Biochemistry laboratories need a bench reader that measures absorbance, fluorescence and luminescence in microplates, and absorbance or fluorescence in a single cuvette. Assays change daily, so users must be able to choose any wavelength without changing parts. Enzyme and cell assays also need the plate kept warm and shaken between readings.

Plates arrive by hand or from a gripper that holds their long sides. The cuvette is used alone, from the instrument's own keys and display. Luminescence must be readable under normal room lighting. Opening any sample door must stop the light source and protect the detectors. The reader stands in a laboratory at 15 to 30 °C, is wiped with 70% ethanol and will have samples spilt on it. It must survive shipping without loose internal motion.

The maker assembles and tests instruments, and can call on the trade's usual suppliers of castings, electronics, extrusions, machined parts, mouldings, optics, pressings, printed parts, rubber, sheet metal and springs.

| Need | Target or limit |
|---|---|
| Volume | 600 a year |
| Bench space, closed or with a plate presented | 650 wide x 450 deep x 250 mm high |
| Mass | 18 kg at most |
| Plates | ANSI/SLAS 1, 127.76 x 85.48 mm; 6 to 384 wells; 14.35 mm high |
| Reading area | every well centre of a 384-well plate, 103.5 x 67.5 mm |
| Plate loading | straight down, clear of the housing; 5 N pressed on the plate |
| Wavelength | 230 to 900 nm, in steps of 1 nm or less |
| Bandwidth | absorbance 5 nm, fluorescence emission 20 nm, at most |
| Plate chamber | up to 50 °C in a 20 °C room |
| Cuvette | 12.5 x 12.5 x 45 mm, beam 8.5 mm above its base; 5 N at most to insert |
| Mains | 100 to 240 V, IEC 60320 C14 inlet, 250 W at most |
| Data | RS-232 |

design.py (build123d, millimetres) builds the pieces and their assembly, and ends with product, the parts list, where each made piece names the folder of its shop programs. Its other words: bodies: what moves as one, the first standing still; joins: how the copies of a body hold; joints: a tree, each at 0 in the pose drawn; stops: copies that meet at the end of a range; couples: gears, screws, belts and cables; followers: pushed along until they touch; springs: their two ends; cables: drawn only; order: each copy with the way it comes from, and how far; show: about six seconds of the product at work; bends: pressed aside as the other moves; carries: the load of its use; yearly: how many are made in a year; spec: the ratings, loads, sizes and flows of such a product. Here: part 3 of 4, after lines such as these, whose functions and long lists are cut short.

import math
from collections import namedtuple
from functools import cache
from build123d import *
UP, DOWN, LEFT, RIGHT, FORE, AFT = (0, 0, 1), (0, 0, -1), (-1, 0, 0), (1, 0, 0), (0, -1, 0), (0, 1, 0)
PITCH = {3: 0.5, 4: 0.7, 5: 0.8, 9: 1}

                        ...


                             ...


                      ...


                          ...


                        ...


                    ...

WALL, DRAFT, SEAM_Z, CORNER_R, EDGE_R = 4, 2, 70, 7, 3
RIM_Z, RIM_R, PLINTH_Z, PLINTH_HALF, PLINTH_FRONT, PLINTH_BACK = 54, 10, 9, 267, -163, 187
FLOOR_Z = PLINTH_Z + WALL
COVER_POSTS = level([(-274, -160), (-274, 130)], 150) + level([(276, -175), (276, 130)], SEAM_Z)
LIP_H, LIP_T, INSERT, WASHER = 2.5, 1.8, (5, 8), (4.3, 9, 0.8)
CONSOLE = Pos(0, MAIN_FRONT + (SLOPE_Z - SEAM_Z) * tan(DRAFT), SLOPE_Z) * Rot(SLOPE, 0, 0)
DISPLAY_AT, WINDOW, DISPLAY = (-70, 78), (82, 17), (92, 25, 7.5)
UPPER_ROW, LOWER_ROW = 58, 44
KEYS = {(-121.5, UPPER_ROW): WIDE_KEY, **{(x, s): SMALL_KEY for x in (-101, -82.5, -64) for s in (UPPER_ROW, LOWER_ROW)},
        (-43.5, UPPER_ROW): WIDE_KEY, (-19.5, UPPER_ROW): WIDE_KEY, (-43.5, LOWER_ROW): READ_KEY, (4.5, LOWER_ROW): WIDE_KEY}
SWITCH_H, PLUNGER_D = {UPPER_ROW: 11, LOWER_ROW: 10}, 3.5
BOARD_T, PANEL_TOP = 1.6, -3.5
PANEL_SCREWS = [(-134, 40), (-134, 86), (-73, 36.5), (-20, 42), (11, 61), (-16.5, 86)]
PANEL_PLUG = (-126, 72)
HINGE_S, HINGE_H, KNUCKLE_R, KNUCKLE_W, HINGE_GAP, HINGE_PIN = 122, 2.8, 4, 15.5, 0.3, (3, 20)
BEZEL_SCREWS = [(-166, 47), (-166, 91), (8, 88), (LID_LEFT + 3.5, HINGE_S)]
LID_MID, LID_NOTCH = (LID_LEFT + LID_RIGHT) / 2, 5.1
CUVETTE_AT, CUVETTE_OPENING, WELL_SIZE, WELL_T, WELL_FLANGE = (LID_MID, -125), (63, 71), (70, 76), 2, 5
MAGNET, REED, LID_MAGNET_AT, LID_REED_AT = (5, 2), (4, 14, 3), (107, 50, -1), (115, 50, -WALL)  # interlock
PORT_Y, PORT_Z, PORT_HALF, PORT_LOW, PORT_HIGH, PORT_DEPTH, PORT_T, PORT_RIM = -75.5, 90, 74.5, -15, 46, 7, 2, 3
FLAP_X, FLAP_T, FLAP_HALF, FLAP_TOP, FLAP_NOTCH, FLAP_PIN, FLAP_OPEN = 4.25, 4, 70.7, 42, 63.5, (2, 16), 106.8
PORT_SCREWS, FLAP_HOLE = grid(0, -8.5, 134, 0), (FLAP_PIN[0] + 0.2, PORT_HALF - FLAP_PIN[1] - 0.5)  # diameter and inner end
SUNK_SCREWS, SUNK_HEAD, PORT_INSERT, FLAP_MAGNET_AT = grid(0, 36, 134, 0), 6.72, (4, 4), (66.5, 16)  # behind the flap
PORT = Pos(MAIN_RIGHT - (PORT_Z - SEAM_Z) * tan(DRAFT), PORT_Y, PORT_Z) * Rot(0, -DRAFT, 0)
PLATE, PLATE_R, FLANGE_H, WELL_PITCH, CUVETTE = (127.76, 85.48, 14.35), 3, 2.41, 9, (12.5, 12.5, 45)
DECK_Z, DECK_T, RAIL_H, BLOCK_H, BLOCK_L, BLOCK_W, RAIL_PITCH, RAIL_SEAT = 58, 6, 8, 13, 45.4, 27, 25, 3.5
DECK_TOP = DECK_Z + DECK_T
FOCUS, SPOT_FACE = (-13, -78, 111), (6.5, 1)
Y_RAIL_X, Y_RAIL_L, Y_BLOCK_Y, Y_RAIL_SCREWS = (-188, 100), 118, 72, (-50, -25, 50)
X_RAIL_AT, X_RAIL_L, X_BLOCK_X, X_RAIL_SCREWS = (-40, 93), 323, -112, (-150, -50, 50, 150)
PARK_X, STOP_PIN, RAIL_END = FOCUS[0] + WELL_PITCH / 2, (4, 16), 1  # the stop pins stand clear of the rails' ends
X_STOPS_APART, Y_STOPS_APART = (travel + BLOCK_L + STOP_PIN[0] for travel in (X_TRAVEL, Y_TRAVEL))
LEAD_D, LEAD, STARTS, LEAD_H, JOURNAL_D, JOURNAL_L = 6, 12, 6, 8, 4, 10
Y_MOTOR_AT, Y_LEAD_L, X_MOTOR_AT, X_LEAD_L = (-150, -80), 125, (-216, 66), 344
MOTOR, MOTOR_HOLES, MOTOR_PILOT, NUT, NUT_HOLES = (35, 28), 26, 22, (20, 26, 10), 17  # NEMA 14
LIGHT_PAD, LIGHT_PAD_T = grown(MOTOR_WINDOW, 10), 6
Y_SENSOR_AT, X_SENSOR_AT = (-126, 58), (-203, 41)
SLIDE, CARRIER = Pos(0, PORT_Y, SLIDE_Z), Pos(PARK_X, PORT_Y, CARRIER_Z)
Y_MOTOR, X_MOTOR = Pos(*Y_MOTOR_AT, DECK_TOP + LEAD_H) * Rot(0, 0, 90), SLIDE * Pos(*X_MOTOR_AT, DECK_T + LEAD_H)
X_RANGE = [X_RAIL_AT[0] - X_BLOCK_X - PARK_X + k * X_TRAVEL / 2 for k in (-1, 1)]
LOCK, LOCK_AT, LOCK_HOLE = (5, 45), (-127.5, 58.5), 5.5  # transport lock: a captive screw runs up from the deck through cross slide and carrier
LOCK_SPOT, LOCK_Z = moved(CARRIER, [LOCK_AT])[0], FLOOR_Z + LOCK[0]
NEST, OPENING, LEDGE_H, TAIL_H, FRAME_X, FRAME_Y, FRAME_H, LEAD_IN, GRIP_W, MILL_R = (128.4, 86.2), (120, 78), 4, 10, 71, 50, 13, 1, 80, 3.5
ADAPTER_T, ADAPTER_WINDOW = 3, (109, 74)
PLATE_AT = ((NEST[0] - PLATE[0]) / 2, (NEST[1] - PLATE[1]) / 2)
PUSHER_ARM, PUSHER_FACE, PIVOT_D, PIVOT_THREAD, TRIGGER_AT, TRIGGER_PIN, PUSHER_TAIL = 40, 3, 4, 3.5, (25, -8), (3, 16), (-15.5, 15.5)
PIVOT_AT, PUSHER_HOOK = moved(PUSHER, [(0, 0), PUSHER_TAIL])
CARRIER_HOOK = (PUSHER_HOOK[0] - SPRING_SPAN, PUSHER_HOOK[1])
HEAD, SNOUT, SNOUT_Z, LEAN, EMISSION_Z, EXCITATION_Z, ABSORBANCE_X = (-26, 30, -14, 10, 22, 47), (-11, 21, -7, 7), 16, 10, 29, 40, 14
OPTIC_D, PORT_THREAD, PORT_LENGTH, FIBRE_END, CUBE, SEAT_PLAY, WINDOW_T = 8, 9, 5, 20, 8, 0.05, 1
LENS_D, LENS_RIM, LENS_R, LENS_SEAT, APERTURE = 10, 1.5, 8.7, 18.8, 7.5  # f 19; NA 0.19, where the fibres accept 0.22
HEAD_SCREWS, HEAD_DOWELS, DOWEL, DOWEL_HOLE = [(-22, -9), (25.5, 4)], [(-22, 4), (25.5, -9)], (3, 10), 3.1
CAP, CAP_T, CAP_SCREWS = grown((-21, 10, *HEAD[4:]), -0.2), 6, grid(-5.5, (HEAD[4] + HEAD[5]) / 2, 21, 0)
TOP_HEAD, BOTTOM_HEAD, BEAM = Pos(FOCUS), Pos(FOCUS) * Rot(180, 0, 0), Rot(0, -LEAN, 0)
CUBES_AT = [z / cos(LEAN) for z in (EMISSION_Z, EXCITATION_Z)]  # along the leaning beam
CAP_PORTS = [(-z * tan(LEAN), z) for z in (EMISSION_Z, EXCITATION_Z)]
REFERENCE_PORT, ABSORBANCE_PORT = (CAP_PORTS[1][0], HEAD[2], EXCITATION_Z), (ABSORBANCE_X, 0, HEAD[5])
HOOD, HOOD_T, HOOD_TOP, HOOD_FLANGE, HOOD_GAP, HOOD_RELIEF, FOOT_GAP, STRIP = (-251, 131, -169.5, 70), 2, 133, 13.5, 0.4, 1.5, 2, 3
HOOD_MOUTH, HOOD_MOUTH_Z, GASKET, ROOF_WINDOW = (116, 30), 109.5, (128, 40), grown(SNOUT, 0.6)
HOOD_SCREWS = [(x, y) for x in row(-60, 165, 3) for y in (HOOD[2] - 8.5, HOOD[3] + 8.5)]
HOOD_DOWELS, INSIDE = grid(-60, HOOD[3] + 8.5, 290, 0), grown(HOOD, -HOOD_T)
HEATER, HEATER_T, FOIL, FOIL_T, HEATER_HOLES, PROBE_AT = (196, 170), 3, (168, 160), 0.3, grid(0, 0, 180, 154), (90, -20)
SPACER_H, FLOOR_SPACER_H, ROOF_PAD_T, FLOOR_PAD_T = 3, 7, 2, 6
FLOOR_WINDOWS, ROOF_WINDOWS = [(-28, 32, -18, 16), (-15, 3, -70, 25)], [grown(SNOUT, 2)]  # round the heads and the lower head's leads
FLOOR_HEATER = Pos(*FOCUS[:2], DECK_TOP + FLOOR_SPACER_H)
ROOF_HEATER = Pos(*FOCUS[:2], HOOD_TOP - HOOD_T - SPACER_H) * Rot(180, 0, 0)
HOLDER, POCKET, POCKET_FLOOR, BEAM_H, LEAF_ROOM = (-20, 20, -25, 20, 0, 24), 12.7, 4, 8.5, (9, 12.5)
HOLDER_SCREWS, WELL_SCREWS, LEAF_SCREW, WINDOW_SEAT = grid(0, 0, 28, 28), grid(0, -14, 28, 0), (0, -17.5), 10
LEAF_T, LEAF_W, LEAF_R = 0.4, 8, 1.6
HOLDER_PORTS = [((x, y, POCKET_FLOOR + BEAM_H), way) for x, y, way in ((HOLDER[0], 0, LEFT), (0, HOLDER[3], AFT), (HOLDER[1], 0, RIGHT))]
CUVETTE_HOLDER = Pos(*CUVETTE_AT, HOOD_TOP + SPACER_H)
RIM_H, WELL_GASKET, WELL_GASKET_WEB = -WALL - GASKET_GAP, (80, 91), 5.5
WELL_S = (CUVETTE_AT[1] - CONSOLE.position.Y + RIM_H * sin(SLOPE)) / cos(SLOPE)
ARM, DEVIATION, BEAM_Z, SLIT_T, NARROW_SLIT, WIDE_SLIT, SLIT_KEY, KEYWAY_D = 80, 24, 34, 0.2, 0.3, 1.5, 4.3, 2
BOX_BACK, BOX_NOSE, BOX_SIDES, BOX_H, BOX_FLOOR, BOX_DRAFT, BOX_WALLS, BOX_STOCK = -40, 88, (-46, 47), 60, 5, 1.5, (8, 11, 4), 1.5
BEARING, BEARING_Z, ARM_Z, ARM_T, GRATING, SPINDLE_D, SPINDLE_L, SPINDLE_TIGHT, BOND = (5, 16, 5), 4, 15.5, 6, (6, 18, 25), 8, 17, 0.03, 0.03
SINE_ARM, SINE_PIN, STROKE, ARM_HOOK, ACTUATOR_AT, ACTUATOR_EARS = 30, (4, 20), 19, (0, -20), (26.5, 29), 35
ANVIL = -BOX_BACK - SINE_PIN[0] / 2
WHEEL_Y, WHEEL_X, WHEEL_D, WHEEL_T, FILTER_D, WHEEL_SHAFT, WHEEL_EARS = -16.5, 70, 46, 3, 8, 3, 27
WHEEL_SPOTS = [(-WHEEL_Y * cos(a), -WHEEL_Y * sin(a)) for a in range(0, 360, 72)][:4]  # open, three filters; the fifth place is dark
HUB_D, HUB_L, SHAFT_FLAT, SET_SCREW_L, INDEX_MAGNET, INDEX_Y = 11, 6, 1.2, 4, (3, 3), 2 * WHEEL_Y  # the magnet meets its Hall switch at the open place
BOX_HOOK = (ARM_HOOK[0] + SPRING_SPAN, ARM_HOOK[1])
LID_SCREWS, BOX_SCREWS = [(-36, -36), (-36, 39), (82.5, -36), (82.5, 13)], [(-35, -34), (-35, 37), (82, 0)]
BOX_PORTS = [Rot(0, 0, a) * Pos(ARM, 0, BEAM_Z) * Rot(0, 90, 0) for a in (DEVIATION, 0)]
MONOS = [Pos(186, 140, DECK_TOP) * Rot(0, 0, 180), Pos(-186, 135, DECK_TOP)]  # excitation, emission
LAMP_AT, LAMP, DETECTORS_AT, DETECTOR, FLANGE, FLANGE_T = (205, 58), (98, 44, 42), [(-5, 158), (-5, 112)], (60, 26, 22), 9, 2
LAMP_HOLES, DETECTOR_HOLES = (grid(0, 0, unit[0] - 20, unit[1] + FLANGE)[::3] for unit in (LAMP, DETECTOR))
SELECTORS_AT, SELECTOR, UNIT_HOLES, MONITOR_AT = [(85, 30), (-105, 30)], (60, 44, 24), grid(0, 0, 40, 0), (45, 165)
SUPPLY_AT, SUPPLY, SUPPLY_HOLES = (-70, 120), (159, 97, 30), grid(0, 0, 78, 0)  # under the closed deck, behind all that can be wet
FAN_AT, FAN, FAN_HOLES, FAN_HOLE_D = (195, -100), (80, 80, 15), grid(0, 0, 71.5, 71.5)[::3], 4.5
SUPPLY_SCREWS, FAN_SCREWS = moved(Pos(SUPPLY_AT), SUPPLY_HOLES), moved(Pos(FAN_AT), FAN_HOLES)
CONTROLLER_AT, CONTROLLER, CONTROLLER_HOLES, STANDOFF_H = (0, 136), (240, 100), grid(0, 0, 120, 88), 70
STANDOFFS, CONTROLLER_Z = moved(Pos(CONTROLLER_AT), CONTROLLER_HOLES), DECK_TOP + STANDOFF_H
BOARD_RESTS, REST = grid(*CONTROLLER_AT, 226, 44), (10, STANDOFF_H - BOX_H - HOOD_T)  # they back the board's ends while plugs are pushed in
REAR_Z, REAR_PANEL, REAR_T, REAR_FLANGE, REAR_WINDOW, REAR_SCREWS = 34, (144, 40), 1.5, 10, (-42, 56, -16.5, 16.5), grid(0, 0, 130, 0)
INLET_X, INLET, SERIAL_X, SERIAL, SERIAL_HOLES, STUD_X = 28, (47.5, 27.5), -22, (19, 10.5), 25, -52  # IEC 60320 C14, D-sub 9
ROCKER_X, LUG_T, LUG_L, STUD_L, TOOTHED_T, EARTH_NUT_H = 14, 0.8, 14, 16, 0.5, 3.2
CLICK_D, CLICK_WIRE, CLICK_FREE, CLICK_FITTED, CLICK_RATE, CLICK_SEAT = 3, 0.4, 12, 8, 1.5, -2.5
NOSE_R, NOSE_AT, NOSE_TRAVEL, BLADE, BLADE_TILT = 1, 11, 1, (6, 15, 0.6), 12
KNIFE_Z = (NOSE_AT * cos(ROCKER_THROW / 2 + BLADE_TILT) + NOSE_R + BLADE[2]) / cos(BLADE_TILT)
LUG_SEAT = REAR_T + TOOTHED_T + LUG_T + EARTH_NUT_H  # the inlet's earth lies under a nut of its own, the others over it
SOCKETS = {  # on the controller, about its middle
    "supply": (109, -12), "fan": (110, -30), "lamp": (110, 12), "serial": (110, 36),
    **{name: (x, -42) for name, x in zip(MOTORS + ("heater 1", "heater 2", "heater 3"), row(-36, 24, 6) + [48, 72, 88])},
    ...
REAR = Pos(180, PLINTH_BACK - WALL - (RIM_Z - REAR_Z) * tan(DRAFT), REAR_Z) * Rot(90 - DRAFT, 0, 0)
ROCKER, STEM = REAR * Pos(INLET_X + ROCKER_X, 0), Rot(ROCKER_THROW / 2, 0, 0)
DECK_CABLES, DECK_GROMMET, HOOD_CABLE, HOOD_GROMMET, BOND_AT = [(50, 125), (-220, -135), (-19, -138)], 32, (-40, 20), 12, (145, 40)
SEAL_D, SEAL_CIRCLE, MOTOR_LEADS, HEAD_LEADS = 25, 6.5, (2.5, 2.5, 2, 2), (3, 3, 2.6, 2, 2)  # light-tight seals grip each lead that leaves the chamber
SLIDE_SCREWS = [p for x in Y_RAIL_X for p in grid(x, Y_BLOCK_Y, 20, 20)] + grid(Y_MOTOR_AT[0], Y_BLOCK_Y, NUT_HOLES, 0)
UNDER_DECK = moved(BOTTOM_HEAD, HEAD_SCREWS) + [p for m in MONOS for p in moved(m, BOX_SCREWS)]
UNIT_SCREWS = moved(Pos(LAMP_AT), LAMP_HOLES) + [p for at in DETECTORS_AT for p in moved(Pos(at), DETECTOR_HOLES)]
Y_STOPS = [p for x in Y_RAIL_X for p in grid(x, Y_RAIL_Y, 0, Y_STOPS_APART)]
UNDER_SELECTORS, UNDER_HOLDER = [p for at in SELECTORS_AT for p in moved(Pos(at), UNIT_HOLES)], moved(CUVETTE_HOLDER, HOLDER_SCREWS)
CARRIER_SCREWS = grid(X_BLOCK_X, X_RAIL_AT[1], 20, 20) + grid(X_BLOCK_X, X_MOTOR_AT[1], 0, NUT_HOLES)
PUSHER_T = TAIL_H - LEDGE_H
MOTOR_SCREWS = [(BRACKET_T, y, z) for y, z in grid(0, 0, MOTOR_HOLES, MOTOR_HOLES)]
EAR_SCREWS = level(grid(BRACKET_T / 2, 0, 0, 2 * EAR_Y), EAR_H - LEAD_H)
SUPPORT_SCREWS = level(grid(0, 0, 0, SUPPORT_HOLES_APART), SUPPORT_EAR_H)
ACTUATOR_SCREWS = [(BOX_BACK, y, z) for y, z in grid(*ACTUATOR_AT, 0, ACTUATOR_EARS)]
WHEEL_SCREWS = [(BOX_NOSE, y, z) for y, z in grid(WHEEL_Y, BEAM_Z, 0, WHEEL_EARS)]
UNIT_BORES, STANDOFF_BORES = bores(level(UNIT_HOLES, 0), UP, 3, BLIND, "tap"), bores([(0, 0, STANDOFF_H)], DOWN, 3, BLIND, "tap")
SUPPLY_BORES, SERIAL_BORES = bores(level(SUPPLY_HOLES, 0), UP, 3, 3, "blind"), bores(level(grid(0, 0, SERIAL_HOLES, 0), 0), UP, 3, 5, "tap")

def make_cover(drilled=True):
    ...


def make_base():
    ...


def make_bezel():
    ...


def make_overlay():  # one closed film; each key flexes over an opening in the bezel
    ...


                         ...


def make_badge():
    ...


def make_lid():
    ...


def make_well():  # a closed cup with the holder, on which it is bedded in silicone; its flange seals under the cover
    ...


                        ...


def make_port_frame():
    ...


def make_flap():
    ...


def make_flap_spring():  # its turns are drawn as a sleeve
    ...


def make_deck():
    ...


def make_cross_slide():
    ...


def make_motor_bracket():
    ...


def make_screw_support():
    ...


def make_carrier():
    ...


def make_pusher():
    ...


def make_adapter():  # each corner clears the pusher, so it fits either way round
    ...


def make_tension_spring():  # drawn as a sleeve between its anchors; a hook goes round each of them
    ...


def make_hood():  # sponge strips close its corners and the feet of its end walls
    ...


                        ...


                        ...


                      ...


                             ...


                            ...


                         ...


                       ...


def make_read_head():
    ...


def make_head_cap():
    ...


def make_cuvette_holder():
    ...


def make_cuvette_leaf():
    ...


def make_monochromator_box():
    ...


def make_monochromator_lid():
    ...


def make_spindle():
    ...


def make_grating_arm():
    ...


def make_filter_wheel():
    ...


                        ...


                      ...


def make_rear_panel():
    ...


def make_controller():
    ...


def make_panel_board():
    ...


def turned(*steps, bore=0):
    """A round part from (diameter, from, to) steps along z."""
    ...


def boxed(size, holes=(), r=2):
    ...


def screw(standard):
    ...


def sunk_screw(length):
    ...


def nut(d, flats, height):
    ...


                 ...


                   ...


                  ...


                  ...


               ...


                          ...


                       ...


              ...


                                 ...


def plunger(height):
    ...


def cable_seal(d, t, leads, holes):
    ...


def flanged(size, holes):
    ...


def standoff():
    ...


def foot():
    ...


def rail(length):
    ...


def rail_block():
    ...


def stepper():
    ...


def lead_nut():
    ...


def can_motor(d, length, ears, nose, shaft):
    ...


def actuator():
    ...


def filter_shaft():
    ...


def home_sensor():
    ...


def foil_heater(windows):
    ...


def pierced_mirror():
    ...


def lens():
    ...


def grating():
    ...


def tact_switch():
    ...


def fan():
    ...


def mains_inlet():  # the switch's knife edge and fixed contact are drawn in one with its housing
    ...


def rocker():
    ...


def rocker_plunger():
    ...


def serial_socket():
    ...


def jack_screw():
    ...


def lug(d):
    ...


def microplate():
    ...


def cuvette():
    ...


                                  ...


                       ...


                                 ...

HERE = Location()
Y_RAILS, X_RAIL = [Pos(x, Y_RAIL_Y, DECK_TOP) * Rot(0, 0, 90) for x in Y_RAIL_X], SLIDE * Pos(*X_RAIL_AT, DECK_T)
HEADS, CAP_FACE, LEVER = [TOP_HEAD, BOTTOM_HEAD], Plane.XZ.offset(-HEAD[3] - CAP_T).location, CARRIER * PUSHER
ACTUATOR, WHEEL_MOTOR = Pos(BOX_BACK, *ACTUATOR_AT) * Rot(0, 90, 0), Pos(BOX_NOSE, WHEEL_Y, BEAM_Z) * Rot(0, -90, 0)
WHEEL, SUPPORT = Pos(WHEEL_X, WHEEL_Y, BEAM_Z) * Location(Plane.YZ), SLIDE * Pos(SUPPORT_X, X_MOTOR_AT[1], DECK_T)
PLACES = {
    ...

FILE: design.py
    "Board rest": spots(HERE, level(BOARD_RESTS[::-1], CONTROLLER_Z - REST[1])),
    "Panel nut": spots(REAR, level(REAR_SCREWS, REAR_T)),
    "Fan nut": spots(HERE, level(FAN_SCREWS, FLOOR_Z + FAN[2])),
    "Jack screw": spots(REAR, level(grid(SERIAL_X, 0, SERIAL_HOLES, 0), 0), DOWN),
    "Dowel": (spots(HERE, level(HOOD_DOWELS, DECK_Z + 1)) + spots(TOP_HEAD, level(HEAD_DOWELS, HEAD[4] - HOOD_T))
              + spots(BOTTOM_HEAD, level(HEAD_DOWELS, HEAD[5] + 4), DOWN)),
    "Corner strip": spots(HERE, level(corners(*grown(INSIDE, -STRIP / 2)), DECK_TOP)),
    "Foot strip": [Pos(x, (HOOD[2] + HOOD[3]) / 2, DECK_TOP) for x in grown(INSIDE, STRIP / 2)[:2]],
    "Y rail": Y_RAILS,
    "Y block": [Pos(x, PORT_Y + Y_BLOCK_Y, DECK_TOP) * Rot(0, 0, 90) for x in Y_RAIL_X],
    "Stop pin": spots(HERE, level(Y_STOPS, DECK_Z + 1)) + spots(X_RAIL, level(grid(0, 0, X_STOPS_APART, 0), 1 - DECK_T)),
    "Motor bracket": [Y_MOTOR, X_MOTOR],
    "Lead nut": [SLIDE * Pos(Y_MOTOR_AT[0], Y_BLOCK_Y, -NUT[2] / 2) * Rot(0, 0, 90), CARRIER * Pos(X_BLOCK_X, X_MOTOR_AT[1], -NUT[2] / 2)],
    "Home sensor": [Pos(*Y_SENSOR_AT, DECK_TOP), SLIDE * Pos(*X_SENSOR_AT, DECK_T)],
    "Floor spacer": spots(FLOOR_HEATER, level(HEATER_HOLES, -FLOOR_SPACER_H)),
    "Spacer": spots(ROOF_HEATER, level(HEATER_HOLES, -SPACER_H)) + spots(HERE, level(UNDER_HOLDER, HOOD_TOP)),
    "Read head": HEADS,
    "Head cap": [head * CAP_FACE for head in HEADS],
    **{name: [head * BEAM * Pos(0, 0, s) for head in HEADS] for name, s in zip(("Pierced mirror", "Beam splitter", "Lens"), CUBES_AT + [LENS_SEAT])},
    "Head window": [head * facing((ABSORBANCE_X, 0, SNOUT_Z + WINDOW_T), DOWN) for head in HEADS],
    "Holder window": [CUVETTE_HOLDER * facing(*port) * Pos(0, 0, -WINDOW_SEAT) for port in HOLDER_PORTS],
    "Collimator": ([p for head in HEADS for p in spots(head * CAP_FACE, level(CAP_PORTS, 0), DOWN)] + spots(BOTTOM_HEAD, [ABSORBANCE_PORT])
                   + [CUVETTE_HOLDER * facing(*port) for port in HOLDER_PORTS[:2]]),
    "Photodiode": [head * facing(REFERENCE_PORT, FORE) for head in HEADS] + [TOP_HEAD * Pos(ABSORBANCE_PORT), CUVETTE_HOLDER * facing(*HOLDER_PORTS[2])],
    "Photomultiplier": spots(HERE, level(DETECTORS_AT, DECK_TOP)),
    "Fibre selector": spots(HERE, level(SELECTORS_AT, HOOD_TOP)),
    "Monochromator box": MONOS,
    "Monochromator lid": in_monos(Pos(0, 0, BOX_H)),
    **dict.fromkeys(("Outer ring", "Inner ring"), in_monos(Pos(0, 0, BEARING_Z), Pos(0, 0, BEARING_Z + BEARING[2]))),
    "Spindle": in_monos(Pos(0, 0, BEARING_Z)),
    "Grating arm": in_monos(Pos(0, 0, ARM_Z)),
    "Grating": in_monos(Pos(0, 0, ARM_Z + ARM_T) * Rot(0, 0, DEVIATION / 2)),
    "Sine pin": in_monos(Pos(0, SINE_ARM, ARM_Z)),
    "Spring anchor": in_monos(*(Pos(*hook, ARM_Z + ARM_T) for hook in (ARM_HOOK, BOX_HOOK))) + spots(CARRIER, level([PUSHER_HOOK, CARRIER_HOOK], TAIL_H)),
    "Tension spring": in_monos(hooked(HERE, ARM_HOOK, ARM_Z + ARM_T, RIGHT)) + [hooked(CARRIER, PUSHER_HOOK, TAIL_H, LEFT)],
    **dict.fromkeys(("Actuator", "Actuator rod"), in_monos(ACTUATOR)),
    **dict.fromkeys(("Filter motor", "Filter shaft"), in_monos(WHEEL_MOTOR)),
    "Filter wheel": in_monos(WHEEL),
    "Set screw": in_monos(WHEEL * facing((0, SHAFT_FLAT + SET_SCREW_L, -HUB_L / 2), AFT)),
    "Index magnet": in_monos(WHEEL * Pos(WHEEL_Y, 0)),
    "Index sensor": in_monos(facing((BOX_NOSE, INDEX_Y, BEAM_Z), RIGHT)),
    "Filter": in_monos(*(WHEEL * Pos(*p, 0.5) for p in WHEEL_SPOTS[1:])),
    "Narrow slit": [MONOS[0] * port for port in BOX_PORTS],
    "Wide slit": [MONOS[1] * port for port in BOX_PORTS],
    "Ferrule": in_monos(*(port * Pos(0, 0, BOX_NOSE - ARM) for port in BOX_PORTS))}
SCREWS = {  # on the stage and in the optics they are set with thread locker, which is not drawn
    "Cover screw": ("ISO4762 M4x12", [p * Pos(0, 0, WASHER[2]) for p in PLACES["Washer"][:len(COVER_POSTS)]]),
    "Deck screw": ("ISO4762 M4x10", [p * Pos(0, 0, WASHER[2]) for p in PLACES["Washer"][len(COVER_POSTS):]]),

    "Lock screw": (f"ISO4762 M{LOCK[0]}x{LOCK[1]}", spots(HERE, [(*LOCK_SPOT, LOCK_Z)], DOWN)),
    "Bezel screw": ("TAPPING 2.9x8", spots(CONSOLE, level(BEZEL_SCREWS, -WALL), DOWN)),
    "Keypad screw": ("TAPPING 2.9x8", spots(CONSOLE, level(PANEL_SCREWS, PANEL_TOP - BOARD_T), DOWN)),
    "Board screw": ("ISO7380 M3x6", spots(HERE, level(STANDOFFS, CONTROLLER_Z + BOARD_T))),
    "Port screw": ("ISO7380 M3x6", spots(PORT, [(PORT_T, *p) for p in PORT_SCREWS], RIGHT)),
    "Panel screw": ("ISO7380 M3x10", spots(REAR, level(REAR_SCREWS, -WALL), DOWN)),
    "Supply screw": ("ISO7380 M3x6", spots(HERE, level(SUPPLY_SCREWS, PLINTH_Z + SPOT_FACE[1]), DOWN)),
    "Fan screw": ("ISO7380 M4x25", spots(HERE, level(FAN_SCREWS, PLINTH_Z), DOWN)),
    "Y rail screw": ("ISO4762 M3x8", [r * Pos(u, 0, RAIL_SEAT) for r in Y_RAILS for u in Y_RAIL_SCREWS]),
    "X rail screw": ("ISO4762 M3x8", [X_RAIL * Pos(u, 0, RAIL_SEAT) for u in X_RAIL_SCREWS]),
    "Slide screw": ("ISO7380 M3x8", spots(SLIDE, level(SLIDE_SCREWS, DECK_T - SPOT_FACE[1]))),
    "Carrier screw": ("ISO7380 M3x12", spots(CARRIER, level(CARRIER_SCREWS, TAIL_H - SPOT_FACE[1]))),
    "Motor screw": ("ISO7380 M3x12", spots(Y_MOTOR, MOTOR_SCREWS, RIGHT) + spots(X_MOTOR, MOTOR_SCREWS, RIGHT)),
    "Bracket screw": ("ISO7380 M3x14", spots(Y_MOTOR, EAR_SCREWS) + spots(X_MOTOR, EAR_SCREWS)),
    "Support screw": ("ISO7380 M3x10", spots(SUPPORT, SUPPORT_SCREWS)),
    "Sensor screw": ("ISO7380 M3x10", [p * Pos(0, 0, 4) for p in PLACES["Home sensor"]]),
    "Optics screw": ("ISO7380 M3x12", spots(HERE, level(UNDER_DECK, DECK_Z), DOWN)),
    "Floor screw": ("ISO7380 M3x16", spots(FLOOR_HEATER, level(HEATER_HOLES, -FLOOR_SPACER_H - DECK_T), DOWN)),
    "Unit screw": ("ISO7380 M3x8", spots(HERE, level(UNIT_SCREWS, DECK_TOP + FLANGE_T))),
    "Cap screw": ("ISO7380 M3x12", [p for head in HEADS for p in spots(head * CAP_FACE, level(CAP_SCREWS, 0), DOWN)]),
    "Roof screw": ("ISO7380 M3x8", spots(HERE, level(moved(TOP_HEAD, HEAD_SCREWS) + UNDER_SELECTORS, HOOD_TOP - HOOD_T), DOWN)),
    "Holder screw": ("ISO7380 M3x12", spots(HERE, level(UNDER_HOLDER, HOOD_TOP - HOOD_T), DOWN)),
    "Heater screw": ("ISO7380 M3x8", spots(HERE, level(moved(ROOF_HEATER, HEATER_HOLES), HOOD_TOP))),
    "Hood screw": ("ISO7380 M3x8", spots(HERE, level(HOOD_SCREWS, DECK_TOP + HOOD_T) + [(*BOND_AT, DECK_TOP + LUG_T)])),
    "Well screw": ("ISO7380 M3x8", spots(CUVETTE_HOLDER, level(WELL_SCREWS, HOLDER[5] + WELL_T))),
    "Leaf screw": ("ISO7380 M3x6", spots(CUVETTE_HOLDER, [(*LEAF_SCREW, HOLDER[5] + LEAF_T)])),
    "Lid screw": ("ISO7380 M3x8", in_monos(*spots(HERE, level(LID_SCREWS, BOX_H + HOOD_T)))),
    "Ear screw": ("ISO7380 M3x8", in_monos(*spots(Pos(-1, 0), ACTUATOR_SCREWS, LEFT), *spots(Pos(1, 0), WHEEL_SCREWS, RIGHT)))}
PLACES.update({name: places for name, (_, places) in SCREWS.items()})


def placed(name, piece=None):
    piece = screw(SCREWS[name][0]) if piece is None else piece
    return [place * piece for place in PLACES[name]]


if __name__ == "__main__":
    assembly = Compound(children=[
        HERE * make_base(),  # Base-1
        HERE * make_cover(),  # Cover-1
        *placed("Foot", foot()),  # Foot
        *placed("Insert", turned((INSERT[0], -INSERT[1], 0), bore=4)),  # Insert
        CONSOLE * make_badge(),  # Badge-1
        CONSOLE * make_bezel(),  # Bezel-1
        CONSOLE * make_overlay(),  # Overlay-1
        CONSOLE * make_display_pane(),  # Display pane-1
        *placed("Key switch", tact_switch()),  # Key switch
        *placed("Long plunger", plunger(SWITCH_H[UPPER_ROW])),  # Long plunger
        *placed("Short plunger", plunger(SWITCH_H[LOWER_ROW])),  # Short plunger
        CONSOLE * Pos(0, 0, PANEL_TOP - BOARD_T) * make_panel_board(),  # Panel board-1
        CONSOLE * Pos(*DISPLAY_AT, PANEL_TOP) * boxed(DISPLAY, r=0),  # Display-1
        CONSOLE * make_lid(),  # Cuvette lid-1
        *placed("Hinge pin", dowel(HINGE_PIN)),  # Hinge pin
        PORT * make_port_frame(),  # Port frame-1
        PORT * make_flap(),  # Flap-1
        *placed("Flap pin", dowel(FLAP_PIN)),  # Flap pin
        *placed("Flap spring", make_flap_spring()),  # Flap spring
        *placed("Port insert", turned((PORT_INSERT[0], -PORT_INSERT[1], 0), bore=3)),  # Port insert
        *placed("Sunk screw", sunk_screw(6)),  # Sunk screw
        *placed("Magnet", dowel(MAGNET)),  # Magnet
        *placed("Reed sensor", boxed(REED, r=0.5)),  # Reed sensor
        *placed("Standoff", standoff()),  # Standoff
        *placed("Board rest", dowel(REST)),  # Board rest
        Pos(*CONTROLLER_AT, CONTROLLER_Z) * make_controller(),  # Controller-1
        Pos(*SUPPLY_AT, FLOOR_Z) * boxed(SUPPLY, SUPPLY_BORES),  # Power supply-1
        Pos(*FAN_AT, FLOOR_Z) * fan(),  # Fan-1
        *placed("Fan nut", nut(4, 7, 5)),  # Fan nut
        REAR * make_rear_panel(),  # Rear panel-1
        *placed("Panel nut", nut(3, 5.5, 2.4)),  # Panel nut
        REAR * Pos(INLET_X, 0) * mains_inlet(),  # Mains inlet-1
        ROCKER * rocker(),  # Rocker-1
        ROCKER * STEM * Pos(0, 0, CLICK_SEAT) * turned((CLICK_D, 0, CLICK_FITTED), bore=CLICK_D - 2 * CLICK_WIRE),  # Rocker spring-1
        ROCKER * STEM * rocker_plunger(),  # Rocker plunger-1
        ROCKER * Pos(0, 0, KNIFE_Z) * Rot(180 - BLADE_TILT, 0, 0) * boxed(BLADE, r=0),  # Contact blade-1
        REAR * Pos(SERIAL_X, 0, REAR_T) * serial_socket(),  # Serial socket-1
        *placed("Jack screw", jack_screw()),  # Jack screw
        REAR * Pos(STUD_X, 0) * turned((4, 0, STUD_L)),  # Earth stud-1
        REAR * Pos(STUD_X, 0, REAR_T) * turned((8, 0, TOOTHED_T), bore=4.3),  # Toothed washer-1
        *placed("Earth lug", lug(4)),  # Earth lug
        REAR * Pos(STUD_X, 0, LUG_SEAT - EARTH_NUT_H) * nut(4, 7, EARTH_NUT_H),  # Inlet earth nut-1
        REAR * Pos(STUD_X, 0, LUG_SEAT + 2 * LUG_T) * nut(4, 7, 5),  # Earth nut-1
        Pos(*BOND_AT, DECK_TOP) * lug(3),  # Bonding lug-1
        Pos(0, 0, DECK_Z) * make_deck(),  # Deck-1
        Pos(*DECK_CABLES[0], DECK_Z) * grommet(DECK_GROMMET, DECK_T),  # Deck grommet-1
        Pos(*DECK_CABLES[1], DECK_Z) * cable_seal(SEAL_D, DECK_T, MOTOR_LEADS, seal_holes(MOTOR_LEADS)),  # Motor lead seal-1
        Pos(*DECK_CABLES[2], DECK_Z) * cable_seal(SEAL_D, DECK_T, HEAD_LEADS, seal_holes(HEAD_LEADS)),  # Head lead seal-1
        *placed("Dowel", dowel(DOWEL)),  # Dowel
        *placed("Y rail", rail(Y_RAIL_L)),  # Y rail
        *placed("Y block", rail_block()),  # Y block
        X_RAIL * rail(X_RAIL_L),  # X rail-1
        CARRIER * Pos(X_BLOCK_X, X_RAIL_AT[1], -BLOCK_H) * rail_block(),  # X block-1
        *placed("Stop pin", dowel(STOP_PIN)),  # Stop pin
        SLIDE * make_cross_slide(),  # Cross slide-1
        *placed("Motor bracket", make_motor_bracket()),  # Motor bracket
        Y_MOTOR * stepper(),  # Y motor-1
        Y_MOTOR * Rot(0, 90, 0) * lead_screw(Y_LEAD_L, 0),  # Y lead screw-1
        X_MOTOR * stepper(),  # X motor-1
        X_MOTOR * Rot(0, 90, 0) * lead_screw(X_LEAD_L, JOURNAL_L),  # X lead screw-1
        SUPPORT * make_screw_support(),  # Screw support-1
        *placed("Lead nut", lead_nut()),  # Lead nut
        *placed("Home sensor", home_sensor()),  # Home sensor
        CARRIER * make_carrier(),  # Carrier-1
        LEVER * make_pusher(),  # Pusher-1
        LEVER * turned((3, -PIVOT_THREAD, 0), (PIVOT_D, 0, PUSHER_T + 0.5), (7, PUSHER_T + 0.5, PUSHER_T + 3)),  # Pivot screw-1
        LEVER * Pos(*TRIGGER_AT, PUSHER_T + 1 - TRIGGER_PIN[1]) * dowel(TRIGGER_PIN),  # Trigger pin-1
        CARRIER * Pos(0, 0, LEDGE_H) * make_adapter(),  # Adapter-1
        CARRIER * Pos(*PLATE_AT, LEDGE_H + ADAPTER_T) * microplate(),  # Microplate-1
        HERE * make_hood(),  # Hood-1
        Pos(HOOD[1], PORT_Y, HOOD_MOUTH_Z) * Location(Plane.YZ) * make_port_gasket(),  # Port gasket-1
        Pos(0, 0, DECK_Z - LIGHT_PAD_T) * make_light_frame(),  # Light frame-1
        Pos(0, 0, DECK_Z - 2 * LIGHT_PAD_T) * make_light_pad(),  # Light pad-1
        Pos(*HOOD_CABLE, HOOD_TOP - HOOD_T) * cable_seal(HOOD_GROMMET, HOOD_T, [2.6], [(0, 0)]),  # Hood grommet-1
        *placed("Corner strip", boxed((STRIP, STRIP, HOOD_TOP - HOOD_T - DECK_TOP), r=0)),  # Corner strip
        *placed("Foot strip", boxed((STRIP, HOOD[3] - HOOD[2], STRIP), r=0)),  # Foot strip
        FLOOR_HEATER * make_heater_plate(),  # Heater plate-1
        FLOOR_HEATER * foil_heater(FLOOR_WINDOWS),  # Foil heater-1
        FLOOR_HEATER * Pos(*PROBE_AT, HEATER_T) * probe(HEATER_T, 14),  # Chamber sensor-1
        Pos(*FOCUS[:2], DECK_TOP) * make_floor_insulation(),  # Floor insulation-1
        ROOF_HEATER * make_roof_plate(),  # Roof plate-1
        ROOF_HEATER * foil_heater(ROOF_WINDOWS),  # Roof foil heater-1
        Pos(ROOF_HEATER.position) * Pos(0, 0, FOIL_T) * make_roof_insulation(),  # Roof insulation-1
        *placed("Floor spacer", turned((7, 0, FLOOR_SPACER_H), bore=3.2)),  # Floor spacer
        *placed("Spacer", turned((7, 0, SPACER_H), bore=3.2)),  # Spacer
        *placed("Read head", make_read_head()),  # Read head
        *placed("Head cap", make_head_cap()),  # Head cap
        *placed("Pierced mirror", pierced_mirror()),  # Pierced mirror
        *placed("Beam splitter", Box(CUBE, CUBE, CUBE)),  # Beam splitter
        *placed("Lens", lens()),  # Lens
        *placed("Head window", dowel((LENS_D, WINDOW_T))),  # Head window
        *placed("Holder window", dowel((OPTIC_D - 2 * SEAT_PLAY, WINDOW_T))),  # Holder window
        Pos(*MONITOR_AT, DECK_TOP) * collimator(),  # Reference diode-1
        *placed("Collimator", collimator()),  # Collimator
        *placed("Photodiode", photodiode()),
        CUVETTE_HOLDER * make_cuvette_holder(),  # Cuvette holder-1
        CUVETTE_HOLDER * make_cuvette_leaf(),  # Cuvette spring-1
        CUVETTE_HOLDER * Pos(0, HOLDER[2], HOLDER[5] / 2) * Rot(90, 0, 0) * boxed((36, 20, FOIL_T)),  # Cuvette heater-1
        CUVETTE_HOLDER * make_well(),  # Cuvette well-1
        CONSOLE * Pos(LID_MID, WELL_S, RIM_H) * make_well_gasket(),  # Well gasket-1
        CUVETTE_HOLDER * Pos(0, (POCKET - CUVETTE[0]) / 2, POCKET_FLOOR) * cuvette(),  # Cuvette-1
        Pos(*LAMP_AT, DECK_TOP) * flanged(LAMP, LAMP_HOLES),  # Flash lamp-1
        *placed("Photomultiplier", flanged(DETECTOR, DETECTOR_HOLES)),
        *placed("Fibre selector", boxed(SELECTOR, UNIT_BORES)),  # Fibre selector
        *placed("Monochromator box", make_monochromator_box()),  # Monochromator box
        *placed("Monochromator lid", make_monochromator_lid()),  # Monochromator lid
        *placed("Outer ring", turned((BEARING[1], 0, BEARING[2]), bore=8.6)),  # Outer ring
        *placed("Inner ring", turned((8.5, 0, BEARING[2]), bore=BEARING[0])),  # Inner ring
        *placed("Spindle", make_spindle()),  # Spindle
        *placed("Grating arm", make_grating_arm()),  # Grating arm
        *placed("Grating", grating()),  # Grating
        *placed("Sine pin", dowel(SINE_PIN)),  # Sine pin
        *placed("Spring anchor", anchor()),  # Spring anchor
        *placed("Tension spring", make_tension_spring()),  # Tension spring
        *placed("Actuator", actuator()),  # Actuator
        *placed("Actuator rod", turned((4, -20, ANVIL - 3), (12, ANVIL - 3, ANVIL))),  # Actuator rod
        *placed("Filter motor", can_motor(20, 14, WHEEL_EARS, (7.9, 2), WHEEL_SHAFT)),  # Filter motor
        *placed("Filter shaft", filter_shaft()),  # Filter shaft
        *placed("Filter wheel", make_filter_wheel()),  # Filter wheel
        *placed("Set screw", turned((3, -SET_SCREW_L, 0))),  # Set screw
        *placed("Index magnet", dowel(INDEX_MAGNET)),  # Index magnet
        *placed("Index sensor", probe(13, 8)),  # Index sensor
        *placed("Filter", turned((FILTER_D, 0, 2))),  # Filter
        *placed("Narrow slit", make_narrow_slit()),  # Narrow slit
        *placed("Wide slit", make_wide_slit()),  # Wide slit
        *placed("Ferrule", ferrule()),  # Ferrule
        *placed("Washer", turned((WASHER[1], 0, WASHER[2]), bore=WASHER[0])),  # Washer
        *placed("Cover screw"),  # Cover screw
        *placed("Lock screw"),  # Lock screw
        *placed("Deck screw"),  # Deck screw
        *placed("Bezel screw"),  # Bezel screw
        *placed("Keypad screw"),  # Keypad screw
        *placed("Board screw"),  # Board screw
        *placed("Port screw"),  # Port screw
        *placed("Panel screw"),  # Panel screw
        *placed("Supply screw"),  # Supply screw
        *placed("Fan screw"),  # Fan screw
        *placed("Y rail screw"),  # Y rail screw
        *placed("X rail screw"),  # X rail screw
        *placed("Slide screw"),  # Slide screw
        *placed("Carrier screw"),  # Carrier screw
        *placed("Motor screw"),  # Motor screw
        *placed("Bracket screw"),  # Bracket screw
        *placed("Support screw"),  # Support screw
        *placed("Sensor screw"),  # Sensor screw
        *placed("Optics screw"),  # Optics screw
        *placed("Floor screw"),  # Floor screw
        *placed("Unit screw"),  # Unit screw
        *placed("Cap screw"),  # Cap screw
        *placed("Roof screw"),  # Roof screw
        *placed("Holder screw"),  # Holder screw
        *placed("Heater screw"),  # Heater screw
        *placed("Hood screw"),  # Hood screw
        *placed("Well screw"),  # Well screw
        *placed("Leaf screw"),  # Leaf screw
        *placed("Lid screw"),  # Lid screw
        *placed("Ear screw"),  # Ear screw
    ])


# What the product is made of, how it moves and how it goes together
def every(*names): return [f"{name}-{k + 1}" for name in names for k in range(len(PLACES.get(name, [0])))]
def nth(name, *numbers): return [f"{name}-{k}" for k in numbers]
def share(k, *names): return [c for name in names for c in every(name)[k * len(PLACES[name]) // 2:(k + 1) * len(PLACES[name]) // 2]]
def point(frame, p=(0, 0, 0)): return [round(v, 3) for v in (frame * Pos(p)).position]
def way(frame, along=UP): return [round(v, 5) for v in (frame * Pos(along)).position - frame.position]
def place_of(copy): return PLACES[copy.rpartition("-")[0]][int(copy.rpartition("-")[2]) - 1]
def made(folder, material, finish, **more): return {"folder": folder, "material": material, "finish": finish, **more}
def bought(name, material, finish, grams, **more): return {"bought": name, "material": material, "finish": finish, "grams": grams, **more}
def thread(male, d, a, b, pitch=None, **more): return {"male": male, "d": d, "pitch": pitch or PITCH[d], "from": a, "to": b, **more}
def tapped(holes): return [thread(False, h.d, h.at, tuple(Vector(h.at) + Vector(h.along) * h.depth)) for h in holes]
def joined(how, firsts, seconds): return [[a, seconds[k * len(seconds) // len(firsts)], how] for k, a in enumerate(firsts)]
def put(copies, side=UP, travel=40): return [{"put": copies, "from": side, "travel": travel}]
def lay(*copies): return [step for copy in copies for step in put([copy])]
def group(name, steps, side=UP, travel=80): return [{"group": name, "steps": steps}] + put(["@" + name], side, travel)
def joint(name, kind, on, moves, at, axis, span=None, **more): return {"name": name, "type": kind, "on": on, "moves": moves, "at": at, "axis": axis, **({"range": span} if span else {}), **more}


def drive_in(copies, travel=20, along=UP):
    """Each copy goes in along its own axis."""
    ways = [way(place_of(c), along) for c in copies]
    return [step for w in dict.fromkeys(map(tuple, ways)) for step in put([c for c, v in zip(copies, ways) if tuple(v) == w], w, travel)]


def lead(d, finish, *route):
    """A cable along a route of points; a (body, point) rides on that body."""
    return {"d": d, "finish": finish, "through": [list(p) if isinstance(p[0], str) else ["frame", list(p)] for p in route]}


def through(hole, k):
    """The k-th way down through the deck's grommet or one of its two seals."""
    spot = seal_holes((MOTOR_LEADS, HEAD_LEADS)[hole - 1])[k] if hole else moved(Rot(0, 0, 137.5 * k), [(2.9 * math.sqrt(k + 0.5), 0)])[0]
    return [point(Pos(DECK_CABLES[hole]), (*spot, z)) for z in (DECK_TOP + 4, DECK_Z - 4)]


def wire(socket, *route, d=2.5):
    x, y = moved(Pos(CONTROLLER_AT), [SOCKETS[socket]])[0]
    return lead(d, "grey rubber", *route, (x, y, CONTROLLER_Z + 24), (x, y, CONTROLLER_Z + BOARD_T))


def twin(cable, apart=RIGHT, d=1.2):
    """A red and a black core side by side; a motor, or a heater with its thermistor, has four"""
    return [lead(d, colour, *[(body, list(Vector(p) + Vector(apart) * k * (d / 2 + 0.1))) for body, p in cable["through"]]) for colour, k in (("red rubber", 1), ("black rubber", -1))]


def fibre(*route): return lead(3, "#e0801a rubber", *route)
def tip(copy, z=FIBRE_END, more=8): return [point(place_of(copy), (0, 0, z)), point(place_of(copy), (0, 0, z + more))]
def round_board(x): return [(x, 100, 116), (x, 79, 130), (x, 79, 156)]
def risen(k): return [*through(0, k)[::-1], *round_board(12 + 2.8 * k)]
def from_chamber(k): return [(30 + 2.8 * k, 40, 46), *risen(k)]
def lug_end(k): return point(place_of(f"Earth lug-{k}"), (0, LUG_L, 1.5))


def head_steps(k):
    head = HEADS[k]
    n = k + 1
    return (put(nth("Read head", n)) + put(nth("Dowel", 3 + 2 * k, 4 + 2 * k), DOWN) + put(nth("Pierced mirror", n), way(head, AFT)) + put(nth("Beam splitter", n), way(head, AFT))
            + drive_in(nth("Lens", n), 20, DOWN) + drive_in(nth("Head window", n)) + put(nth("Head cap", n), way(head, AFT))
            + drive_in(share(k, "Cap screw") + nth("Collimator", *((1, 2), (3, 4, 5))[k]) + nth("Photodiode", *((1, 3), (2,))[k])))


def motor_steps(k, axis):
    frame = PLACES["Motor bracket"][k]
    return (put(nth("Motor bracket", k + 1)) + put(every(f"{axis} motor", f"{axis} lead screw"), way(frame, LEFT), 360)
            + drive_in(share(k, "Motor screw")) + put(nth("Lead nut", k + 1), way(frame, RIGHT), 280))


def mono_steps(k):
    mono, n = MONOS[k], k + 1
    rotor = (put(nth("Grating arm", n)) + put(nth("Spindle", n), DOWN) + put(nth("Sine pin", n) + nth("Spring anchor", 2 * n - 1)) + put(nth("Grating", n))
             + put(nth("Inner ring", 2 * n) + nth("Outer ring", 2 * n), DOWN) + put(nth("Inner ring", 2 * n - 1) + nth("Outer ring", 2 * n - 1), DOWN))
    wheel = put(nth("Filter wheel", n)) + put(share(k, "Filter", "Index magnet"), way(mono, LEFT))
    return (put(nth("Monochromator box", n)) + drive_in(nth("Filter motor", n) + nth("Filter shaft", n), 30, DOWN)
            + [{"group": f"wheel {n}", "steps": wheel}, {"put": [f"@wheel {n}"], "path": [way(mono, (-10, 0, 0)), (0, 0, 60)]}]
            + drive_in(share(k, "Set screw", "Index sensor")) + group(f"grating {n}", rotor) + drive_in(nth("Actuator", n) + nth("Actuator rod", n), 50, DOWN) + drive_in(share(k, "Ear screw"))
            + put(nth("Spring anchor", 2 * n)) + put(nth("Tension spring", n)) + drive_in(every(("Narrow slit", "Wide slit")[k])) + drive_in(share(k, "Ferrule"))
            + put(nth("Monochromator lid", n)) + drive_in(share(k, "Lid screw")))


PLUNGERS = [f"{'Long' if s == UPPER_ROW else 'Short'} plunger-{[t for _, t in KEYS][:k + 1].count(s)}" for k, (_, s) in enumerate(KEYS)]
NORMAL, OUTWARD, INWARD, TURN = way(CONSOLE), way(PORT, RIGHT), way(REAR), -360 / LEAD
DRAWER_OUT, LOCKED = X_RANGE[1] * TURN, (DECK_Z - LOCK_Z) / PITCH[LOCK[0]] * 360
ABS, ACETAL, STAINLESS, SPRING_STEEL = "ABS V0", "acetal (POM)", "stainless steel 304", "stainless spring steel 301"
AL, SHEET, CASTING = "aluminium 6061-T6", "aluminium 5052-H32", "aluminium A356"
WHITE, NAVY, BLACK, ANODISED = "#e2ded6 plastic", "#1f3459 plastic", "black plastic", "black anodised aluminium"
TACT, CLICK_PAIR = "tact switch 6 x 6, 1.6 N, 0.25 mm travel", ["Rocker plunger-1", "Contact blade-1"]
INLET_UNIT = ("IEC 60320 C14 inlet 250 V 10 A with 4 A fuse and rocker switch 5 N, snap-in; "
              f"its compression spring {CLICK_RATE} N/mm, free length {CLICK_FREE}")
ACTUATOR_UNIT, WHEEL_UNIT = "captive linear stepper actuator 26 mm 12 V 3 W, 19 mm stroke, 0.0127 mm a step, 30 N, with home sensor", "can-stack stepper motor 20 mm 12 V 2 W, flatted shaft"
M9 = [thread(True, PORT_THREAD, (0, 0, -PORT_LENGTH), (0, 0, 0))]

CARRIER_STEPS = (put(every("Carrier")) + lay("Pusher-1", "Trigger pin-1", "Pivot screw-1") + put(nth("Spring anchor", 5, 6)) + lay("Tension spring-3"))
HOLDER_STEPS = (lay("Cuvette holder-1", "Cuvette spring-1", "Leaf screw-1") + put(every("Cuvette heater"), FORE) + drive_in(every("Holder window"))
                + drive_in(nth("Collimator", 6, 7) + nth("Photodiode", 4)))
HOOD_STEPS = (lay("Hood-1", "Hood grommet-1") + put(every("Port gasket"), RIGHT) + put(every("Corner strip"), DOWN, 80) + group("top head", head_steps(0))
              + put(share(1, "Spacer")) + group("holder", HOLDER_STEPS) + put(every("Fibre selector")) + drive_in(every("Roof screw", "Holder screw"))
              + put(share(0, "Spacer"), DOWN, 80) + group("roof heater", lay("Roof plate-1", "Roof foil heater-1", "Roof insulation-1"), DOWN) + drive_in(every("Heater screw"))
              + lay("Cuvette well-1", "Well gasket-1") + drive_in(every("Well screw")))
CHASSIS_STEPS = (lay("Deck-1") + put(every("Deck grommet", "Motor lead seal", "Head lead seal") + nth("Stop pin", 1, 2, 3, 4) + nth("Dowel", 1, 2))
                 + put(share(0, "Y rail", "Y block")) + put(share(1, "Y rail", "Y block"))
                 + drive_in(every("Y rail screw")) + group("y drive", motor_steps(0, "Y")) + lay("Home sensor-1") + drive_in(share(0, "Bracket screw", "Sensor screw"))
                 + put(every("Floor spacer", "Floor insulation")) + group("floor heater", lay("Foil heater-1", "Heater plate-1", "Chamber sensor-1"))
                 + group("bottom head", head_steps(1)) + group("excitation", mono_steps(0)) + group("emission", mono_steps(1)) + drive_in(every("Optics screw", "Floor screw"))
                 + put(every("Flash lamp", "Photomultiplier", "Reference diode")) + drive_in(every("Unit screw"))
                 + lay("Cross slide-1") + drive_in(every("Slide screw")) + put(nth("Stop pin", 5, 6)) + put(every("X rail", "X block")) + drive_in(every("X rail screw"))
                 + group("x drive", motor_steps(1, "X")) + put(every("Screw support"), RIGHT) + lay("Home sensor-2")
                 + drive_in(share(1, "Bracket screw", "Sensor screw") + every("Support screw")) + group("carrier", CARRIER_STEPS) + drive_in(every("Carrier screw", "Lock screw"))
                 + put(every("Light frame"), DOWN) + put(every("Light pad"), DOWN) + lay("Adapter-1", "Microplate-1") + put(every("Foot strip")) + group("hood", HOOD_STEPS)
                 + lay("Bonding lug-1") + drive_in(every("Hood screw", "Standoff", "Board rest")) + lay("Controller-1") + drive_in(every("Board screw")))
KEYPAD_STEPS = put(every("Panel board")) + put(every("Display"), NORMAL) + [step for pair in zip(every("Key switch"), PLUNGERS) for step in put(list(pair), NORMAL)]
CONSOLE_STEPS = (put(every("Bezel")) + put(every("Display pane"), NORMAL) + put(every("Overlay"), NORMAL) + group("keypad", KEYPAD_STEPS, way(CONSOLE, DOWN), 30)
                 + drive_in(every("Keypad screw")) + group("lid", put(every("Cuvette lid")) + drive_in(["Hinge pin-1", "Magnet-1"], 30, DOWN), RIGHT))
COVER_STEPS = (lay("Cover-1") + drive_in(every("Insert", "Port insert", "Reed sensor")) + put(every("Badge"), NORMAL) + group("console", CONSOLE_STEPS, NORMAL, 40)
               + drive_in(every("Bezel screw")) + drive_in(nth("Hinge pin", 2), 40))

# The port goes in after the cover, so that its spigot meets the gasket squarely; for service it comes out first
PORT_STEPS = ([{"put": ["Port frame-1"], "path": [way(PORT, (9, 0, 0)), (0, 0, 100)]}] + drive_in(every("Port screw", "Sunk screw"))
              + group("flap", lay("Flap-1") + drive_in(["Magnet-2"], 20, DOWN), OUTWARD, 40) + put(every("Flap spring"), OUTWARD) + drive_in(every("Flap pin"), FLAP_PIN[1] + 1))
PANEL_STEPS = (put(every("Rear panel")) + put(every("Earth stud"), way(REAR, DOWN)) + put(every("Mains inlet", "Rocker", "Rocker spring", "Rocker plunger", "Contact blade"), way(REAR, DOWN))
               + put(every("Serial socket"), INWARD) + drive_in(every("Jack screw"))
               + [step for copy in ("Toothed washer-1", "Earth lug-1", "Inlet earth nut-1", "Earth lug-2", "Earth lug-3", "Earth nut-1") for step in put([copy], INWARD)])

(SELECT_X, SELECT_Y), (GATHER_X, _) = SELECTORS_AT
SELECTOR_FRONT, SELECTOR_BACK, UNIT_Z = SELECT_Y - SELECTOR[1] / 2, SELECT_Y + SELECTOR[1] / 2, HOOD_TOP + 12
DETECTOR_PORTS, TERMINALS = [(x - DETECTOR[0] / 2, y, DECK_TOP + DETECTOR[2] / 2) for x, y in DETECTORS_AT], SUPPLY_AT[0] + SUPPLY[0] / 2
FIBRES = [
    fibre((165, 58, DECK_TOP + LAMP[2]), (158, 68, 126), (120, 79, 126), (84, 79, 118), (72, 86, 105), *tip("Ferrule-1")[::-1]),
    fibre(*tip("Ferrule-2"), (56, 128, 106), (66, 102, 118), (80, 78, 134), (SELECT_X, 64, UNIT_Z), (SELECT_X, SELECTOR_BACK, UNIT_Z)),
    fibre(*tip("Ferrule-2"), (54, 150, 106), (*MONITOR_AT, DECK_TOP + 32), (*MONITOR_AT, DECK_TOP + FIBRE_END)),  # a tenth of the bundle: the reference of every flash
    fibre((SELECT_X - 18, SELECTOR_FRONT, UNIT_Z), (55, -12, 150), (0, -16, 152), *tip("Collimator-2")[::-1]),
    fibre((SELECT_X - 6, SELECTOR_FRONT, UNIT_Z), (62, -30, 146), (30, -70, 148), (14, -112, 148), *tip("Collimator-6")[::-1]),
    fibre((SELECT_X + 6, SELECTOR_FRONT, UNIT_Z), (85, -8, 162), (50, 30, 166), *risen(13)[::-1], (40, 20, 42), (-14, -110, 36), *through(2, 1)[::-1], *tip("Collimator-4", more=5)[::-1]),
    fibre((SELECT_X + 18, SELECTOR_FRONT, UNIT_Z), (95, -12, 166), (54, 30, 170), *risen(14)[::-1], (44, 20, 40), (6, -55, 24), *tip("Collimator-5")[::-1]),
    fibre(*tip("Collimator-1"), (-50, -16, 142), (-80, -8, UNIT_Z), (GATHER_X + 18, SELECTOR_FRONT, UNIT_Z)),
    fibre(*tip("Collimator-1"), (-52, 0, 141), (-56, 60, 141), (-56, 78, 130), (-52, 100, 90), (-44, 111, 76), DETECTOR_PORTS[1]),  # the bundle's branch for luminescence
    fibre(*tip("Collimator-7"), (45, -35, 160), (-70, -18, 160), (GATHER_X + 6, SELECTOR_FRONT, UNIT_Z)),
    fibre(*tip("Collimator-3"), (-14, -134, 79), *through(2, 0), (-8, -110, 40), *from_chamber(0), (-40, 40, 166), (-100, -10, 164), (GATHER_X - 6, SELECTOR_FRONT, UNIT_Z)),
    fibre((GATHER_X, SELECTOR_BACK, UNIT_Z), (GATHER_X, 64, UNIT_Z), (-90, 78, 134), (-70, 104, 122), (-62, 150, 118), (-72, 178, 104), *tip("Ferrule-3", more=5)[::-1]),
    fibre(*tip("Ferrule-4"), (-54, 146, 88), (-44, 157, 76), DETECTOR_PORTS[0])]
WIRES = [
    wire("y motor", point(Y_MOTOR, (-20, MOTOR[0] / 2, 4)), (-185, -104, 76), (-205, -125, 76), *through(1, 0), (-190, -130, 40), (-100, -110, 40), *from_chamber(1)),
    wire("x motor", ("cross slide", point(X_MOTOR, (-14, -MOTOR[0] / 2, 10))), (-232, -75, 112), (-224, -122, 105), *through(1, 1), (-195, -126, 42), (-100, -106, 42), *from_chamber(2)),
    wire("home 2", ("cross slide", point(PLACES["Home sensor"][1], (0, -4, 2))), (-218, -75, 90), (-226, -120, 88), *through(1, 2), (-200, -134, 40), (-100, -114, 40), *from_chamber(3), d=2),
    wire("home 1", point(PLACES["Home sensor"][0], (8, -4, 2)), (-118, -60, 67), (-116, -125, 67), (-195, -142, 72), *through(1, 3), (-195, -138, 42), (-100, -118, 42), *from_chamber(4), d=2),
    *twin(wire("heater 1", point(FLOOR_HEATER, (-18, -54, -FOIL_T)), *through(2, 2), (-20, -110, 44), *from_chamber(5))),
    *twin(wire("heater 2", point(ROOF_HEATER, (-27, -80, -FOIL_T)), (-40, 6, 129.4), (-40, 12, 128.5), (-40, 18, 127), (*HOOD_CABLE, 129), (*HOOD_CABLE, HOOD_TOP + 4), (0, 60, 160))),
    *twin(wire("heater 3", point(CUVETTE_HOLDER, (17, HOLDER[2] - FOIL_T, 8)), (92, -153, 144), (110, -148, 144), (124, -100, 144), (124, 20, 150), (110, 64, 162))),
    wire("chamber", point(FLOOR_HEATER, (*PROBE_AT, HEATER_T + 14)), (66, -106, 86), (20, -140, 78), (-14, -145, 77), *through(2, 4), (-2, -120, 44), *from_chamber(6), d=2),
    wire("diode 1", *tip("Photodiode-1", 6, 5), (-50, -98, 152), (-52, -30, 160), (-100, 70, 164), d=2),
    wire("diode 2", *tip("Photodiode-2", 6, 1), (-26, -56, 75.4), (-44, -60, 75.4), (-44, -110, 76), (-25, -142, 76), *through(2, 3), (-26, -110, 44), *from_chamber(7), d=2),
    wire("diode 3", *tip("Photodiode-3", 6, 5), (0, -45, 168), (-70, 70, 164), d=2),
    wire("diode 4", *tip("Photodiode-4", 6, 5), (115, -100, 150), (110, -20, 164), (-60, 70, 164), d=2),
    wire("diode 5", (MONITOR_AT[0] - 5, MONITOR_AT[1], DECK_TOP + 6), (30, 160, 92), *round_board(-40), d=2),
    *[wire(f"detector {k + 1}", (x + 20, y, DECK_TOP + DETECTOR[2]), (x + 10, y - 4, 102), *round_board(-20 - 6 * k)) for k, (x, y) in enumerate(DETECTORS_AT)],
    *[wire(f"selector {k + 1}", (x, y, HOOD_TOP + SELECTOR[2]), (x * 0.8, 60, 166)) for k, (x, y) in enumerate(SELECTORS_AT)],
    wire("lamp", point(Pos(*LAMP_AT, DECK_TOP), (-LAMP[0] / 2, 15, 15)), (142, 80, 96), (132, 84, 150)),
    *[core for n, mono in enumerate(MONOS, 1) for cable in (
        wire(f"filter {n}", point(mono * WHEEL_MOTOR, (0, 0, -14)), point(mono, (116, WHEEL_Y, 48)), *round_board(point(mono, (116, 0, 0))[0])),
        wire(f"wavelength {n}", point(mono * ACTUATOR, (-13, 0, -11)), point(mono, (-48, 24, 68)), point(mono, (20, 15, 76)), point(mono, (55, 10, 94))))
      for core in twin(cable, (1.8, 1, 0))],
    *[cable for n, mono in enumerate(MONOS, 1) for cable in (
        wire(f"index {n}", *tip(f"Index sensor-{n}", 8, 4), point(mono, (108, INDEX_Y, 54)), *round_board(point(mono, (108, 0, 0))[0]), d=2),
        wire(f"zero {n}", point(mono * ACTUATOR, (-7, 0, -26)), point(mono, (-58, 20, 70)), point(mono, (20, 10, 78)), point(mono, (55, 4, 94)), d=2))],
    wire("panel", point(CONSOLE, (*PANEL_PLUG, PANEL_TOP - BOARD_T)), point(CONSOLE, (*PANEL_PLUG, -22)), (-80, -60, 167), (-45, -10, 167), (-10, 70, 166), d=4),
